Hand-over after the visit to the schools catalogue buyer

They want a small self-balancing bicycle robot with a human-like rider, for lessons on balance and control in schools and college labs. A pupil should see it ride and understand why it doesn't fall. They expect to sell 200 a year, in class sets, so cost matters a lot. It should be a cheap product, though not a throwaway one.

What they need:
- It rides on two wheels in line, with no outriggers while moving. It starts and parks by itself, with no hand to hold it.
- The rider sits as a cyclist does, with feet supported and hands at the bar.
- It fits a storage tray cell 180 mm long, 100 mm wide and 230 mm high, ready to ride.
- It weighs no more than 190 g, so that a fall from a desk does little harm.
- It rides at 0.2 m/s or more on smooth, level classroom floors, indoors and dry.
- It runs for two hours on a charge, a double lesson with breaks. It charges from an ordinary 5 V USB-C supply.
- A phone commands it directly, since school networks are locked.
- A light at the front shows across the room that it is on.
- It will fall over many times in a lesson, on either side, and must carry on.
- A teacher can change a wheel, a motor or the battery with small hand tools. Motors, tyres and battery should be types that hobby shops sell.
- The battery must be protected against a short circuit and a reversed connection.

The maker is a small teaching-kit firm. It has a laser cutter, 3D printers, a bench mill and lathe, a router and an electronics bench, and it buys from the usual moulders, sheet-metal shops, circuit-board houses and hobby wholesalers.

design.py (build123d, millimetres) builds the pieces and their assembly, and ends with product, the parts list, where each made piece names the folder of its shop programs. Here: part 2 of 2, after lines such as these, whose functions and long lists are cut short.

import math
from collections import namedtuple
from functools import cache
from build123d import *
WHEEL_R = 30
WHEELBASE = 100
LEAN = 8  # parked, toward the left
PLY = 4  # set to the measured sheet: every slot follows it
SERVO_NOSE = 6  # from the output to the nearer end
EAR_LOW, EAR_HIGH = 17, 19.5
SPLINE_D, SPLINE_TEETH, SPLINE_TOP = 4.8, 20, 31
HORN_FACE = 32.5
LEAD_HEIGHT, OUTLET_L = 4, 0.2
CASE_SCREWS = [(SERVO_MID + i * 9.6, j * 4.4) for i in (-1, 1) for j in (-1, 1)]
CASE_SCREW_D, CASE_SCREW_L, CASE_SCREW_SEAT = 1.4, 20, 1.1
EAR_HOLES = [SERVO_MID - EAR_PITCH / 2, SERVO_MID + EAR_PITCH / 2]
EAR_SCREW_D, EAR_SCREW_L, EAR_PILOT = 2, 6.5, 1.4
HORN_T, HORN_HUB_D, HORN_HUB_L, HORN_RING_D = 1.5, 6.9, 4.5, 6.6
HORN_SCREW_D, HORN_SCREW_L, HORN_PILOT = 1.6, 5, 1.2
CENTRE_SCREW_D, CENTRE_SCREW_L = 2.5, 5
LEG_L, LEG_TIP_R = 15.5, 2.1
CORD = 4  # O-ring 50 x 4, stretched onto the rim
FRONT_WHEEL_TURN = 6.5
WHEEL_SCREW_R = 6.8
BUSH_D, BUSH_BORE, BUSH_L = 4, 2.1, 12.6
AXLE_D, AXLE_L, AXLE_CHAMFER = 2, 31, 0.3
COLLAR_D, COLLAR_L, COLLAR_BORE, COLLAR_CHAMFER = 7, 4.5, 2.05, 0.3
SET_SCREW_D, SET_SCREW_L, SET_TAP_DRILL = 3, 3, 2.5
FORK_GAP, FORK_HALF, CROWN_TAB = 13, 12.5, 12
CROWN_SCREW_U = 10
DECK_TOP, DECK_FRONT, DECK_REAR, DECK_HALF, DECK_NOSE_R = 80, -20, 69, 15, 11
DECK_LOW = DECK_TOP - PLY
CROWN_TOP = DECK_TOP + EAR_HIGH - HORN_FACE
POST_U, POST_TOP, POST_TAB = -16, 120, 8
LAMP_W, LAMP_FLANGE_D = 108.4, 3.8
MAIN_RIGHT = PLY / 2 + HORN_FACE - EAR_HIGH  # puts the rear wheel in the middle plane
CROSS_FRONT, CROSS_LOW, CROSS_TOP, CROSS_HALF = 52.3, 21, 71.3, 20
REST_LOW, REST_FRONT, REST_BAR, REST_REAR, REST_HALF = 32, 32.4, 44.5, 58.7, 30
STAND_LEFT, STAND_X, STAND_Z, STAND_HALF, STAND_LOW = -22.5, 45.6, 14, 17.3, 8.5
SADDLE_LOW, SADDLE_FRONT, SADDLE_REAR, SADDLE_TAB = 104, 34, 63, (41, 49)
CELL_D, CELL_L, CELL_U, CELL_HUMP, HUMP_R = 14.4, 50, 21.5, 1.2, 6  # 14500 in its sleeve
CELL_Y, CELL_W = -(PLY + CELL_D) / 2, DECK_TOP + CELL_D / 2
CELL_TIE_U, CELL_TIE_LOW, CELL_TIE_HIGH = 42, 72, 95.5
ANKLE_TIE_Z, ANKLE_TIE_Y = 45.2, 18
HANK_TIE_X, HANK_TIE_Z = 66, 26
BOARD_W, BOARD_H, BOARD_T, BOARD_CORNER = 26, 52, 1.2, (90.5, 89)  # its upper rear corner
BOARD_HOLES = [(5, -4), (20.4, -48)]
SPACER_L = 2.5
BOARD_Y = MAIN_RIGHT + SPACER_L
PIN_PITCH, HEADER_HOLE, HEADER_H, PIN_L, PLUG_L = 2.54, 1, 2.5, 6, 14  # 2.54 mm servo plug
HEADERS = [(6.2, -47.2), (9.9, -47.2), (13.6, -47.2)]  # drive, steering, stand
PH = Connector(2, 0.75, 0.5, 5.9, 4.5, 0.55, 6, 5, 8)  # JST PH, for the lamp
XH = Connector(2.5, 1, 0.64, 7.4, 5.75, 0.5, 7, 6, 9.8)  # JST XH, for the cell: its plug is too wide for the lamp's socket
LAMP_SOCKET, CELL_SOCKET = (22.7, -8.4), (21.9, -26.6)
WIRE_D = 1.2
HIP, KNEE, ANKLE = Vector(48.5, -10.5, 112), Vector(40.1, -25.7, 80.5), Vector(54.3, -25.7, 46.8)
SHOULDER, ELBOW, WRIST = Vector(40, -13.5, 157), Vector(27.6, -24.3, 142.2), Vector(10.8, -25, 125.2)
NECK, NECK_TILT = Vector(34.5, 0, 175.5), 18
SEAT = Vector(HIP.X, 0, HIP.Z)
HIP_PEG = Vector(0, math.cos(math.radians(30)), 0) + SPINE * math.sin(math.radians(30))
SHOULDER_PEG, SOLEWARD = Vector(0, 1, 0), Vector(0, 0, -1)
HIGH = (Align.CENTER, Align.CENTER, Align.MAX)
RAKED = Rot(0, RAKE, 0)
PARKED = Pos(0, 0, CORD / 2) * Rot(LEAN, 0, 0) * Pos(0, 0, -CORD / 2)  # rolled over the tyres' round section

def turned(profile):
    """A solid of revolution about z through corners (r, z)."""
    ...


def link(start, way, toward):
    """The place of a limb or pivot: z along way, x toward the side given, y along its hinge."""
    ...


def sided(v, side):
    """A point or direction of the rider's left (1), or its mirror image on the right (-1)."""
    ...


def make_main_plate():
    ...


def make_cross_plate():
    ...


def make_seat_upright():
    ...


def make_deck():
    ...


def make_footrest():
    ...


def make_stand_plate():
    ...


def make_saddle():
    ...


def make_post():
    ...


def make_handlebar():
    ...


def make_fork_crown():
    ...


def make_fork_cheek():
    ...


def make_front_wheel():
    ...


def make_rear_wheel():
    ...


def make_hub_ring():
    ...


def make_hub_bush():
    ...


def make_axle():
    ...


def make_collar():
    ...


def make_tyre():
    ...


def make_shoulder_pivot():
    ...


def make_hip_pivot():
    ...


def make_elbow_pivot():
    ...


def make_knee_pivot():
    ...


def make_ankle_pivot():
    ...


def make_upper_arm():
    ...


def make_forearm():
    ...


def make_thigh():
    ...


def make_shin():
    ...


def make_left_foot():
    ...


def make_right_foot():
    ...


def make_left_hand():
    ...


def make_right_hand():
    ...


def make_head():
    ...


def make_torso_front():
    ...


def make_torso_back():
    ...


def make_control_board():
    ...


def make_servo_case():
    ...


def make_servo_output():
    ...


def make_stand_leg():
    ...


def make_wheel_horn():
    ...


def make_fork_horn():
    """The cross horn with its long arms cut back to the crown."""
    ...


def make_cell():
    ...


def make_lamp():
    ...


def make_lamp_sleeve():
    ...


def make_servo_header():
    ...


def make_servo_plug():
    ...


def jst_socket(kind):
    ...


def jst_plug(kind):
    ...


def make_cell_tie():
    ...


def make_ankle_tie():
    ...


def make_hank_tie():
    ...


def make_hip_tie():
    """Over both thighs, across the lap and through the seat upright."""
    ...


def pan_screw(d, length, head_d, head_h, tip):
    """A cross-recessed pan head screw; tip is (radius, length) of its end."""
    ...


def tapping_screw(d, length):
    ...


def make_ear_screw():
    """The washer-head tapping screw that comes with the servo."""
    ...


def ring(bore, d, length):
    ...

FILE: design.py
def make_nut():
    with BuildPart() as part:
        with BuildSketch():
            RegularPolygon(2.75, 6, major_radius=False)
        extrude(amount=2.4)
        add(turned([(1.5, 0), (2.75, 0), (3.3, 0.4), (3.3, 2), (2.75, 2.4), (1.5, 2.4)]), mode=Mode.INTERSECT)
    return part.part


def make_set_screw():
    with BuildPart() as part:
        Cylinder(SET_SCREW_D / 2, SET_SCREW_L, align=HIGH)
        chamfer(part.edges().group_by(Axis.Z)[0], 0.35)
        with BuildSketch():
            RegularPolygon(0.75, 6, major_radius=False)
        extrude(amount=-1.2, mode=Mode.SUBTRACT)
    return part.part


# ---- Places on the upright bicycle

def side_plate(right):
    """A plate along the bicycle whose right face lies at that y."""
    return Pos(0, right, 0) * Plane.XZ.location


STEER_SERVO = RAKED * Pos(0, 0, DECK_TOP + EAR_HIGH) * Rot(180, 0, 0)
DRIVE_SERVO = Pos(WHEELBASE, MAIN_RIGHT + EAR_HIGH, WHEEL_R) * Plane.XZ.location * Rot(0, 0, 90)
STAND_SERVO = Pos(STAND_X, STAND_LEFT + EAR_LOW, STAND_Z) * Plane.XZ.location
SERVOS = [STEER_SERVO, DRIVE_SERVO, STAND_SERVO]
# the leg's angle below level, at which its tip meets the floor
TIP_Z = CORD / 2 + ((HORN_FACE - EAR_LOW - STAND_LEFT) * math.sin(math.radians(LEAN)) - CORD / 2) / math.cos(math.radians(LEAN))
LEG_ANGLE = math.degrees(math.asin((STAND_Z - LEG_TIP_R - TIP_Z) / LEG_L))
OUTPUTS = [STEER_SERVO, DRIVE_SERVO, STAND_SERVO * Rot(0, 0, -LEG_ANGLE)]
HORNS = [place * Pos(0, 0, HORN_FACE) for place in OUTPUTS]
FRONT_HUB = Pos(0, 0, WHEEL_R) * Plane.XZ.location
REAR_HUB = Pos(WHEELBASE, 0, WHEEL_R) * Plane.XZ.location
COLLARS = [FRONT_HUB * Rot(0, 0, -85) * Pos(0, 0, FORK_GAP / 2 + PLY), FRONT_HUB * Rot(0, 180, 0) * Pos(0, 0, FORK_GAP / 2 + PLY)]
LAMP = RAKED * Pos(POST_U + PLY, 0, LAMP_W) * Rot(0, -90, 0)
BOARD = Plane((BOARD_CORNER[0], BOARD_Y, BOARD_CORNER[1]), x_dir=(-1, 0, 0), z_dir=(0, 1, 0)).location
HEADER_PLACES = [BOARD * Pos(x, y, BOARD_T) for x, y in HEADERS]
SOCKETS = [BOARD * Pos(*LAMP_SOCKET, BOARD_T) * Rot(0, 0, 180), BOARD * Pos(*CELL_SOCKET) * Rot(180, 0, 0)]
BOLTS = [BOARD * Pos(x, y) for x, y in BOARD_HOLES]
FLIP = Rot(180, 0, 0)


def limbs(start, end, toward):
    return [PARKED * link(sided(start, side), sided(end - start, side), sided(toward, side)) for side in (1, -1)]


def at(point):
    """A point of the upright bicycle, as it lies when parked."""
    return [round(v, 3) for v in (PARKED * Pos(Vector(point))).position]


def way(direction):
    """A direction on the upright bicycle, as it points when parked."""
    return [round(v, 6) for v in Vector(direction).normalized().rotate(Axis.X, LEAN)]


def put(copies, direction=None, travel=20):
    """A step of the order of assembly."""
    return {"put": copies.split(", "), **({"from": way(direction), "travel": travel} if direction else {})}


def tie_on(copy):
    return {"put": [copy], "in_place": "tied"}


def lead(start, route, plug, colours, d=WIRE_D, pitches=(WIRE_D, WIRE_D)):
    """The cores of a flat lead, side by side. start: a place whose z runs along the lead and whose y lies across it; plug: two such places, its mouth and its pins.
    The lead lies flat against the frame, except at points of the route that give a direction across it."""
    points = [start.position, *(Vector(p[:3]) for p in route), *(place.position for place in plug)]
    bends = [((c - b).normalized() + (b - a).normalized()).normalized() for a, b, c in zip(points, points[1:-2], points[2:])]
    along = [start.z_axis.direction, *bends, *(place.z_axis.direction for place in plug)]
    hints = [start.y_axis.direction, *(Vector(p[3]) if len(p) > 3 else Vector(0, 1, 0).cross(t) for p, t in zip(route, bends)), *(place.y_axis.direction for place in plug)]
    across = []
    for hint, t in zip(hints, along):
        a = (hint - t * t.dot(hint)).normalized()
        across.append(-a if across and a.dot(across[-1]) < 0 else a)
    order = 1 if across[-1].dot(hints[-1]) > 0 else -1
    spread = [pitches[0], *[d] * len(route), pitches[1], pitches[1]]
    return [{"d": d, "finish": colour, "through": [["frame", at(p + a * s * order * (k - (len(colours) - 1) / 2)), way(t)] for p, a, s, t in zip(points, across, spread, along)]}
            for k, colour in enumerate(colours)]


def servo_lead(servo, route, header):
    return lead(servo * Pos(-SERVO_NOSE - OUTLET_L, 0, LEAD_HEIGHT) * Rot(0, -90, 0), route, [header * Pos(0, 0, HEADER_H + z) * Rot(0, 180, 0) for z in (PLUG_L, PIN_L)],
                ["#5a3524 plastic", "#d8301c plastic", "#f29a1e plastic"], pitches=(WIRE_D, PIN_PITCH))


def into_plug(socket, kind):
    return [socket * Pos(0, 0, z) * Rot(0, 0, 90) * Rot(0, 180, 0) for z in (kind.plug_top, kind.pin_top)]


if __name__ == "__main__":
    cheek, hub_ring, collar, tyre = make_fork_cheek(), make_hub_ring(), make_collar(), make_tyre()
    upper_arm, forearm, thigh, shin = make_upper_arm(), make_forearm(), make_thigh(), make_shin()
    shoulder_pivot, elbow_pivot, hip_pivot, knee_pivot, ankle_pivot = make_shoulder_pivot(), make_elbow_pivot(), make_hip_pivot(), make_knee_pivot(), make_ankle_pivot()
    case, output = make_servo_case(), make_servo_output()
    header, servo_plug, ankle_tie = make_servo_header(), make_servo_plug(), make_ankle_tie()
    case_screw, ear_screw, horn_screw = tapping_screw(CASE_SCREW_D, CASE_SCREW_L), make_ear_screw(), tapping_screw(HORN_SCREW_D, HORN_SCREW_L)
    centre_screw, board_screw = pan_screw(CENTRE_SCREW_D, CENTRE_SCREW_L, 4.5, 1.7, (0.95, 0.3)), pan_screw(3, 12, 5.6, 2.4, (1.15, 0.36))
    spacer, washer, nut, set_screw = ring(3.2, 6, SPACER_L), ring(3.2, 7, 0.5), make_nut(), make_set_screw()

    assembly = Compound(children=[
        PARKED * side_plate(MAIN_RIGHT) * make_main_plate(),  # Main plate-1
        PARKED * Plane.YZ.offset(CROSS_FRONT).location * make_cross_plate(),  # Cross plate-1
        PARKED * side_plate(PLY / 2) * make_seat_upright(),  # Seat upright-1
        PARKED * RAKED * Pos(0, 0, DECK_LOW) * make_deck(),  # Deck-1
        PARKED * Pos(0, 0, REST_LOW) * make_footrest(),  # Footrest-1
        PARKED * side_plate(STAND_LEFT + PLY) * make_stand_plate(),  # Stand plate-1
        PARKED * Pos(0, 0, SADDLE_LOW) * make_saddle(),  # Saddle-1
        PARKED * RAKED * Pos(POST_U + PLY, 0, 0) * Rot(0, -90, 0) * make_post(),  # Post-1
        PARKED * RAKED * Pos(0, 0, POST_TOP) * make_handlebar(),  # Handlebar-1
        PARKED * RAKED * Pos(0, 0, CROWN_TOP - PLY) * make_fork_crown(),  # Fork crown-1
        *[PARKED * RAKED * side_plate(y) * cheek for y in (-FORK_GAP / 2, FORK_GAP / 2 + PLY)],  # Fork cheek
        PARKED * FRONT_HUB * Pos(0, 0, -PLY / 2) * Rot(0, 0, FRONT_WHEEL_TURN) * make_front_wheel(),  # Front wheel-1
        PARKED * REAR_HUB * Pos(0, 0, -PLY / 2) * make_rear_wheel(),  # Rear wheel-1
        *[PARKED * hub * tyre for hub in (FRONT_HUB, REAR_HUB)],  # Tyre
        *[PARKED * FRONT_HUB * Pos(0, 0, z) * hub_ring for z in (PLY / 2, -1.5 * PLY)],  # Hub ring
        PARKED * FRONT_HUB * Pos(0, 0, -BUSH_L / 2) * make_hub_bush(),  # Hub bush-1
        PARKED * FRONT_HUB * Pos(0, 0, -AXLE_L / 2) * make_axle(),  # Axle-1
        *[PARKED * place * collar for place in COLLARS],  # Collar
        *[PARKED * place * Pos(AXLE_D / 2 + SET_SCREW_L, 0, COLLAR_L / 2) * Rot(0, 90, 0) * set_screw for place in COLLARS],  # Set screw
        PARKED * STEER_SERVO * case,  # Steering servo-1
        PARKED * DRIVE_SERVO * case,  # Drive servo-1
        PARKED * STAND_SERVO * case,  # Stand servo-1
        PARKED * OUTPUTS[0] * output,  # Steering output-1
        PARKED * OUTPUTS[1] * output,  # Drive output-1
        PARKED * OUTPUTS[2] * output,  # Stand output-1
        *[PARKED * place * Pos(x, y, CASE_SCREW_SEAT) * FLIP * case_screw for place in SERVOS for x, y in CASE_SCREWS],  # Case screw
        *[PARKED * place * Pos(x, 0, EAR_LOW) * FLIP * ear_screw for place in SERVOS[:2] for x in EAR_HOLES],  # Ear screw
        *[PARKED * STAND_SERVO * Pos(x, 0, EAR_HIGH) * ear_screw for x in EAR_HOLES],  # Ear screw
        PARKED * HORNS[0] * make_fork_horn(),  # Fork horn-1
        PARKED * HORNS[1] * make_wheel_horn(),  # Wheel horn-1
        PARKED * HORNS[2] * make_stand_leg(),  # Stand leg-1
        *[PARKED * place * centre_screw for place in HORNS],  # Centre screw
        *[PARKED * HORNS[0] * Pos(u, 0, -HORN_T) * FLIP * horn_screw for u in (-CROWN_SCREW_U, CROWN_SCREW_U)],  # Horn screw
        *[PARKED * HORNS[1] * Rot(0, 0, 90 * k) * Pos(WHEEL_SCREW_R, 0, -HORN_T) * FLIP * horn_screw for k in range(4)],  # Horn screw
        PARKED * BOARD * make_control_board(),  # Control board-1
        *[PARKED * place * header for place in HEADER_PLACES],  # Servo header
        *[PARKED * place * Pos(0, 0, HEADER_H) * servo_plug for place in HEADER_PLACES],  # Servo plug
        PARKED * SOCKETS[0] * jst_socket(PH),  # Lamp socket-1
        PARKED * SOCKETS[1] * jst_socket(XH),  # Cell socket-1
        PARKED * SOCKETS[0] * jst_plug(PH),  # Lamp plug-1
        PARKED * SOCKETS[1] * jst_plug(XH),  # Cell plug-1
        *[PARKED * place * Pos(0, 0, BOARD_T) * board_screw for place in BOLTS],  # Board screw
        *[PARKED * place * FLIP * spacer for place in BOLTS],  # Spacer
        *[PARKED * place * FLIP * Pos(0, 0, SPACER_L + PLY) * washer for place in BOLTS],  # Washer
        *[PARKED * place * FLIP * Pos(0, 0, SPACER_L + PLY + 0.5) * nut for place in BOLTS],  # Nut
        PARKED * RAKED * Plane((CELL_U, CELL_Y, CELL_W), x_dir=(0, 0, 1), z_dir=(1, 0, 0)).location * make_cell(),  # Cell-1
        PARKED * LAMP * make_lamp(),  # Lamp-1
        PARKED * LAMP * make_lamp_sleeve(),  # Lamp sleeve-1
        PARKED * Pos(NECK) * make_head(),  # Head-1
        PARKED * Pos(SEAT) * make_torso_front(),  # Torso front-1
        PARKED * Pos(SEAT) * make_torso_back(),  # Torso back-1
        *[place * shoulder_pivot for place in limbs(SHOULDER, SHOULDER + SHOULDER_PEG, ELBOW - SHOULDER)],  # Shoulder pivot
        *[place * upper_arm for place in limbs(SHOULDER, ELBOW, SHOULDER_PEG)],  # Upper arm
        *[place * elbow_pivot for place in limbs(ELBOW, SHOULDER, WRIST - ELBOW)],  # Elbow pivot
        *[place * forearm for place in limbs(ELBOW, WRIST, SHOULDER - ELBOW)],  # Forearm
        PARKED * Pos(WRIST) * make_left_hand(),  # Left hand-1
        PARKED * Pos(sided(WRIST, -1)) * make_right_hand(),  # Right hand-1
        *[place * hip_pivot for place in limbs(HIP, HIP + HIP_PEG, KNEE - HIP)],  # Hip pivot
        *[place * Rot(0, 0, turn) * thigh for place, turn in zip(limbs(HIP, KNEE, HIP_PEG), (0, 180))],  # Thigh
        *[place * knee_pivot for place in limbs(KNEE, HIP, ANKLE - KNEE)],  # Knee pivot
        *[place * shin for place in limbs(KNEE, ANKLE, HIP - KNEE)],  # Shin
        *[place * ankle_pivot for place in limbs(ANKLE, KNEE, SOLEWARD)],  # Ankle pivot
        PARKED * Pos(ANKLE) * make_left_foot(),  # Left foot-1
        PARKED * Pos(sided(ANKLE, -1)) * make_right_foot(),  # Right foot-1
        PARKED * Pos(SEAT) * make_hip_tie(),  # Hip tie-1
        *[PARKED * Pos(ANKLE.X, side * ANKLE.Y, ANKLE_TIE_Z) * Rot(turn, 0, 0) * ankle_tie for side, turn in ((1, 0), (-1, 180))],  # Ankle tie
        PARKED * RAKED * Plane.YZ.offset(CELL_TIE_U).location * make_cell_tie(),  # Cell tie-1
        PARKED * Plane.YZ.offset(HANK_TIE_X).location * make_hank_tie(),  # Hank tie-1
    ])

    LEFT, RIGHT, UP, DOWN, AHEAD = (0, -1, 0), (0, 1, 0), (0, 0, 1), (0, 0, -1), (-1, 0, 0)
    STEM, DECKWARD = RAKED.z_axis.direction, RAKED.x_axis.direction
    SERVO_NAMES = ["Steering", "Drive", "Stand"]
    PLATES = ["Main plate", "Cross plate", "Seat upright", "Deck", "Footrest", "Stand plate", "Saddle", "Post", "Handlebar", "Fork crown", "Fork cheek",
              "Front wheel", "Rear wheel", "Hub ring"]
    DOLL = "jointed 16 cm doll, moulded, with friction joints, sprayed silver"
    DOLL_GRAMS = {"Head": 4, "Torso front": 5.7, "Torso back": 6, "Upper arm": 1.5, "Forearm": 1.1, "Left hand": 0.5, "Right hand": 0.5, "Thigh": 4.5, "Shin": 3.2,
                  "Left foot": 1.2, "Right foot": 1.2, "Shoulder pivot": 0.1, "Elbow pivot": 0.1, "Hip pivot": 0.2, "Knee pivot": 0.15, "Ankle pivot": 0.1}
    PAIRS = ["Upper arm", "Forearm", "Thigh", "Shin", "Shoulder pivot", "Elbow pivot", "Hip pivot", "Knee pivot", "Ankle pivot"]
    RIDER = [*(f"{name}-1" for name in DOLL_GRAMS), *(f"{name}-2" for name in PAIRS)]
    SERVO_KINDS = {name: f"MG90S metal-geared micro servo, {travel}, catalogued for 4.8 to 6 V, 0.18 N m at 4.8 V, 0.6 A stalled"
                   for name, travel in zip(SERVO_NAMES, ("180 degrees", "continuous rotation", "180 degrees"))}
    OUTPUT_THREAD = [{"male": False, "d": 2.5, "pitch": 0.45, "from": [0, 0, SPLINE_TOP], "to": [0, 0, SPLINE_TOP - 5]}]
    BLACK = {"finish": "black plastic", "material": "PA6"}
    STALL, RATED = 0.14, 0.05  # N m at the cell's 3.8 V; hobby servos state only the stall, of which a third is taken as lasting

    def made(name, material, finish):
        return {"folder": name.lower().replace(" ", "_"), "material": material, "finish": finish}

    product = {
        "name": "Robobike: self-balancing bicycle robot with rider",
        "yearly": 200,
        "pieces": {
            **{name: made(name, "plywood", "maple") for name in PLATES},
            "Hub bush": made("Hub bush", "brass C360", "brass"),
            "Axle": made("Axle", "stainless steel 303", "stainless steel"),
            "Collar": made("Collar", "aluminium 6061-T6", "aluminium"),
            "Control board": made("Control board", "FR4", "green"),
            **{f"{name} servo": {"bought": kind, "finish": "#2b2624 plastic", "material": "PC", "grams": 11.5} for name, kind in SERVO_KINDS.items()},
            **{f"{name} output": {"bought": kind, "finish": "aluminium", "material": "aluminium 6061-T6", "grams": 0.3, "threads": OUTPUT_THREAD} for name, kind in SERVO_KINDS.items()},
            **{name: {"bought": DOLL, "finish": "silver paint", "material": "PVC", "grams": grams} for name, grams in DOLL_GRAMS.items()},
            "Case screw": {"bought": "TAPPING 1.4x20"},
            "Fork horn": {"bought": "micro servo cross horn, 4.8 mm spline, arms cut to 26 mm", **BLACK, "grams": 0.4},
            "Wheel horn": {"bought": "micro servo cross horn, 4.8 mm spline", **BLACK, "grams": 0.4},
            "Stand leg": {"bought": "micro servo single-arm horn, 4.8 mm spline", **BLACK, "grams": 0.3},
            "Centre screw": {"bought": "JIS B 1111 pan head screw M2.5 x 5, with locking patch", "finish": "nickel", "material": "cold-heading steel C10C", "grams": 0.3,
                             "threads": [{"male": True, "d": CENTRE_SCREW_D, "pitch": 0.45, "from": [0, 0, 0], "to": [0, 0, -CENTRE_SCREW_L]}]},
            "Ear screw": {"bought": "washer-head tapping screw 2 x 6.5", "finish": "nickel", "material": "cold-heading steel C10C", "grams": 0.25,
                          "threads": [{"male": True, "d": EAR_SCREW_D, "pitch": -0.6, "from": [0, 0, 0], "to": [0, 0, -EAR_SCREW_L]}]},
            "Horn screw": {"bought": "TAPPING 1.6x5", "finish": "blackened steel"},
            "Set screw": {"bought": "ISO4026 M3x3", "finish": "blackened steel"},
            "Board screw": {"bought": "ISO7045 M3x12"},
            "Washer": {"bought": "ISO7089 M3"},
            "Nut": {"bought": "ISO4032 M3"},
            "Spacer": {"bought": "nylon spacer 6 x 3.2 x 2.5", "finish": "white plastic", "material": "PA6", "grams": 0.06},
            "Tyre": {"bought": "ORING 50x4", "finish": "black rubber"},
            "Cell": {"bought": "14500 lithium-ion cell 3.7 V 800 mAh, sleeved, with protection board and lead", "finish": "#0a6fd6 plastic", "material": "steel DC01", "grams": 20},
            "Lamp": {"bought": "white 3 mm LED, 3 V 20 mA, leads bent", "finish": "clear", "material": "acrylic", "grams": 0.1},
            "Lamp sleeve": {"bought": "heat-shrink sleeve 3 mm", **BLACK, "grams": 0.05},
            "Servo header": {"bought": "pin header 1 x 3, 2.54 mm, 3 A", **BLACK, "grams": 0.15},
            "Servo plug": {"bought": "servo plug, 3 poles, 2.54 mm, 3 A", **BLACK, "grams": 0.35},
            "Lamp socket": {"bought": "JST PH socket B2B-PH-K, 2 A", **BLACK, "grams": 0.12},
            "Lamp plug": {"bought": "JST PH plug PHR-2, 2 A", **BLACK, "grams": 0.12},
            "Cell socket": {"bought": "JST XH socket B2B-XH-A, 3 A", **BLACK, "grams": 0.25},
            "Cell plug": {"bought": "JST XH plug XHP-2, 3 A", **BLACK, "grams": 0.2},
            **{f"{name} tie": {"bought": "nylon cable tie 2.5 mm", **BLACK, "flexible": True, "grams": grams} for name, grams in (("Hip", 0.4), ("Ankle", 0.2), ("Cell", 0.3), ("Hank", 0.2))},
        },
        "bodies": {
            "frame": ["Main plate-1"],
            "fork": ["Steering output-1", "Fork horn-1", "Centre screw-1", "Horn screw-1", "Horn screw-2", "Fork crown-1", "Fork cheek-1", "Fork cheek-2",
                     "Axle-1", "Collar-1", "Collar-2", "Set screw-1", "Set screw-2"],
            "front wheel": ["Front wheel-1", "Tyre-1", "Hub ring-1", "Hub ring-2", "Hub bush-1"],
            "rear wheel": ["Drive output-1", "Wheel horn-1", "Centre screw-2", *[f"Horn screw-{k}" for k in range(3, 7)], "Rear wheel-1", "Tyre-2"],
            "stand": ["Stand output-1", "Stand leg-1", "Centre screw-3"],
        },
        "joins": [
            *[[f"{a}-1", f"{b}-1", "glue"] for a, b in (
                ("Cross plate", "Main plate"), ("Seat upright", "Cross plate"), ("Deck", "Seat upright"), ("Deck", "Main plate"), ("Footrest", "Cross plate"),
                ("Footrest", "Main plate"), ("Stand plate", "Cross plate"), ("Stand plate", "Footrest"), ("Saddle", "Seat upright"), ("Post", "Deck"),
                ("Handlebar", "Post"), ("Lamp", "Post"), ("Hub bush", "Front wheel"))],
            *[[f"Fork cheek-{k}", "Fork crown-1", "glue"] for k in (1, 2)],
            *[[f"Hub ring-{k}", "Front wheel-1", "glue"] for k in (1, 2)],
            ["Tyre-1", "Front wheel-1", "snap"], ["Tyre-2", "Rear wheel-1", "snap"],  # stretched over the rim, and held by their own tension
            ["Lamp sleeve-1", "Lamp-1", "crimp"],  # each soldered lead has its own sleeve, shrunk on by heat
            *[[f"Servo header-{k}", "Control board-1", "solder"] for k in (1, 2, 3)],
            *[[f"Servo plug-{k}", f"Servo header-{k}", "press"] for k in (1, 2, 3)],
            *[[f"{name} socket-1", "Control board-1", "solder"] for name in ("Lamp", "Cell")],
            *[[f"{name} plug-1", f"{name} socket-1", "press"] for name in ("Lamp", "Cell")],
            *[["Hip tie-1", copy, "tie"] for copy in ("Thigh-1", "Thigh-2", "Seat upright-1")],
            *[[f"Ankle tie-{k}", copy, "tie"] for k, name in ((1, "Left"), (2, "Right")) for copy in (f"{name} foot-1", "Cross plate-1")],
            *[["Cell tie-1", copy, "tie"] for copy in ("Cell-1", "Seat upright-1", "Deck-1")],
            ["Hank tie-1", "Main plate-1", "tie"],  # round the folded leads
        ],
        "joints": [
            {"name": "steering", "type": "hinge", "on": "frame", "moves": "fork", "at": at(HORNS[0].position), "axis": way(STEM), "range": [-90, 90]},
            {"name": "front wheel", "type": "hinge", "on": "fork", "moves": "front wheel", "at": at(FRONT_HUB.position), "axis": way(LEFT)},
            {"name": "rear wheel", "type": "hinge", "on": "frame", "moves": "rear wheel", "at": at(REAR_HUB.position), "axis": way(LEFT)},
            # from straight down, through rearward, to straight up
            {"name": "stand", "type": "hinge", "on": "frame", "moves": "stand", "at": at(HORNS[2].position), "axis": way(LEFT), "range": [round(LEG_ANGLE) - 90, round(LEG_ANGLE) + 90]},
        ],
        "drives": [{"joint": joint, "by": [f"{name} servo-1", f"{name} output-1"], "rated": RATED, "peak": STALL, "speed": speed, "brake": False}
                   for joint, name, speed in (("steering", "Steering", 460), ("rear wheel", "Drive", 480), ("stand", "Stand", 460))],
        "balances": True,
        "rolls": {"along": [-1, 0, 0], "wheels": [["front wheel", "Tyre-1"], ["rear wheel", "Tyre-2"]], "driven_by": "rear wheel"},
        # Rails: USB-C, 5 V 0.3 A, feeds the charger U3, 0.25 A. The protected cell, 3.7 V, plugs in at BT1, 3 A. All its current passes the self-resetting fuse F1,
        #   which holds 1.5 A and trips by 3 A; behind it the diode D4 shorts a reversed cell, so that the cell's protection opens. The 3 A slide switch SW1 cuts all but
        #   the charger: the regulator U4, 3.3 V 1 A, for radio U1 and gyro U2, and the servos, 0.15 A riding and 1.7 A with all three stalled (2.1 A with the radio sending).
        # U1 reads half of the switched rail on IO3, and parks when the cell is down to 3.6 V. There two starting servos and a radio burst, 1.4 A through 0.28 ohm,
        #   still leave the servos 3.2 V and U1 3.15 V. A jammed servo shows as a lasting sag of 0.17 V; on that, or on a fall, U1 stops the pulses and the servos go slack.
        # Drive servo: header J1, pulses from U1 IO6. Steering servo: J2, IO7. Stand servo: J3, IO8. Each has its driver inside; the last two also a potentiometer.
        # USB data: from the socket J6 over the TVS array U5, which clamps both lines to ground, to U1 IO18 and IO19.
        # Lamp: D3, 3 to 7 mA by its forward voltage, from U1 IO10 through 100 ohms. Gyro: on the board, I2C on IO4 and IO5. No cable crosses a joint.
        "cables": [
            *servo_lead(STEER_SERVO, [(-1.2, 0, 94.7, RIGHT), (-2.8, 0.3, 91.5, RIGHT), (-1.5, 3, 86, (0, 1, 1)), (5.5, 11.5, 84), (28, 11, 82), (41, 16, 79.5),
                        (53, 16, 70.5), (58, 16.5, 58), (60.5, 16.5, 46), (65, 16.5, 38), (71, 17, 33), (73, 20, 24.5),
                        (66, 21.5, 19.5), (50, 23, 16.5), (42.5, 20.5, 21.5), (46.5, 16.5, 28.5), (57, 16.5, 26), (64.5, 16, 23),
                        (78, 19, 22.5), (86.5, 29, 26.5), (91.5, 40.5, 33), (87, 42.5, 38.5, UP)], HEADER_PLACES[1]),
            *servo_lead(DRIVE_SERVO, [(98, 27, 17.5, (1, -1, 0)), (92, 19.5, 18.5), (80.5, 18, 22), (65, 19.5, 19.5), (48.5, 16, 22), (37, 20, 18.5),
                        (44.5, 26, 11), (66, 23, 16.5), (82.5, 23.5, 12), (92, 29, 15), (95, 37, 27), (95, 41.5, 35.5),
                        (89.5, 42, 40, UP)], HEADER_PLACES[0]),
            *servo_lead(STAND_SERVO, [(36.1, -8.3, STAND_Z, UP), (34.8, -5, STAND_Z, UP), (36.5, 8.5, 13, UP), (46, 19, 12.5), (66, 20, 14.5), (79, 21, 16.5),
                        (85, 29, 23), (87.5, 39, 32), (82.5, 42, 38, UP)], HEADER_PLACES[2]),
            *lead(RAKED * Pos(CELL_U + CELL_L, CELL_Y, CELL_W + 4.5) * Rot(0, 90, 0) * Rot(0, 0, 90), [(86.5, -8, 78), (84, -5, 69), (76.5, -2.5, 63), (70.3, 2, 62.2, (1, 1, 1.5))],
                  into_plug(SOCKETS[1], XH), ["black plastic", "#d8301c plastic"], 1.5, (1.5, XH.pitch)),
            *lead(LAMP * Pos(-8.6, 0, -1.1) * Rot(0, -90, 0), [(-3, 4.5, 94, RIGHT), (-2.5, 10, 86, RIGHT), (7, 12.5, 81, RIGHT), (28, 13.5, 79, RIGHT), (42, 18, 76.5), (55, 18.5, 73.5),
                        (58, 27, 73.5), (62.5, 32.5, 77.5, UP)], into_plug(SOCKETS[0], PH), ["#d8301c plastic", "black plastic"], 1, (2.5, PH.pitch)),
        ],
        "order": [
            put("Main plate-1"), put("Cross plate-1", LEFT), put("Seat upright-1", UP, 50), put("Deck-1", -DECKWARD, 55), put("Footrest-1", AHEAD),
            put("Stand plate-1", DOWN), put("Saddle-1", UP),
            # the servos come closed, with their case screws in
            *[{"group": f"{name} servo", "steps": [put(f"{name} servo-1, {name} output-1"), put(", ".join(f"Case screw-{4 * k + j}" for j in (1, 2, 3, 4)), -place.z_axis.direction, 22)]}
              for k, (name, place) in enumerate(zip(SERVO_NAMES, SERVOS))],
            put("@Steering servo", STEM), put("Ear screw-1, Ear screw-2", STEM),
            put("@Drive servo", RIGHT), put("Ear screw-3, Ear screw-4", RIGHT),
            put("@Stand servo", DOWN), put("Ear screw-5, Ear screw-6", LEFT),
            {"group": "post", "steps": [put("Post-1"), put("Lamp-1", DECKWARD), put("Lamp sleeve-1", -STEM, 6), put("Handlebar-1", STEM)]}, put("@post", STEM),
            {"group": "board", "steps": [put("Control board-1"), put("Servo header-1, Servo header-2, Servo header-3, Lamp socket-1", RIGHT), put("Cell socket-1", LEFT),
                                         put("Board screw-1, Board screw-2", RIGHT), put("Spacer-1, Spacer-2", LEFT)]},
            put("@board", RIGHT), put("Washer-1, Washer-2", LEFT, 5), put("Nut-1, Nut-2", LEFT, 5),  # the nuts get a drop of thread lock
            put("Cell-1", LEFT), tie_on("Cell tie-1"),
            # the board is then switched on once, which centres the servos before their horns go on
            put("Servo plug-1, Servo plug-2, Servo plug-3, Lamp plug-1", RIGHT), put("Cell plug-1", LEFT, 6), tie_on("Hank tie-1"),
            {"group": "rear wheel", "steps": [put("Rear wheel-1"), put("Wheel horn-1", RIGHT), put("Horn screw-3, Horn screw-4, Horn screw-5, Horn screw-6", RIGHT), put("Tyre-2", LEFT)]},
            put("@rear wheel", LEFT), put("Centre screw-2", LEFT),
            # the cheeks are glued against the crown's shoulders and a gauge block as wide as their gap, with a pin through both axle holes
            {"group": "fork", "steps": [put("Fork crown-1"), put("Fork cheek-1", LEFT), put("Fork cheek-2", RIGHT), put("Fork horn-1", STEM), put("Horn screw-1, Horn screw-2", STEM)]},
            put("@fork", -STEM), put("Centre screw-1", -STEM, 45),
            {"group": "front wheel", "steps": [put("Front wheel-1"), put("Hub bush-1", LEFT), put("Hub ring-1", LEFT), put("Hub ring-2", RIGHT), put("Tyre-1", LEFT)]},
            put("@front wheel", AHEAD, 45), put("Axle-1", LEFT, 32), put("Collar-1", LEFT), put("Collar-2", RIGHT),
            *[put(f"Set screw-{k + 1}", place.x_axis.direction, 5) for k, place in enumerate(COLLARS)],
            put("Stand leg-1", LEFT), put("Centre screw-3", LEFT),
            put(", ".join(RIDER), UP, 90), tie_on("Hip tie-1"), tie_on("Ankle tie-1"), tie_on("Ankle tie-2"),
        ],
        "show": [
            {"light": True, "seconds": 0.4},
            {"move": {"stand": 90, "rear wheel": 90}, "seconds": 0.7},
            {"move": {"rear wheel": 330, "steering": 25}, "seconds": 0.9, "steady": True},
            {"move": {"rear wheel": 690, "steering": -30}, "seconds": 1.3, "steady": True},
            {"move": {"rear wheel": 990, "steering": 20}, "seconds": 1.1, "steady": True},
            {"move": {"rear wheel": 1080, "steering": 0, "stand": 10}, "seconds": 0.9},
            {"move": {"stand": 0}, "seconds": 0.4},
        ],
        "spec": {"size": [160, 86, 205], "grams": 160, "volts": 3.7, "watts": 0.95, "run_hours": 2},
    }
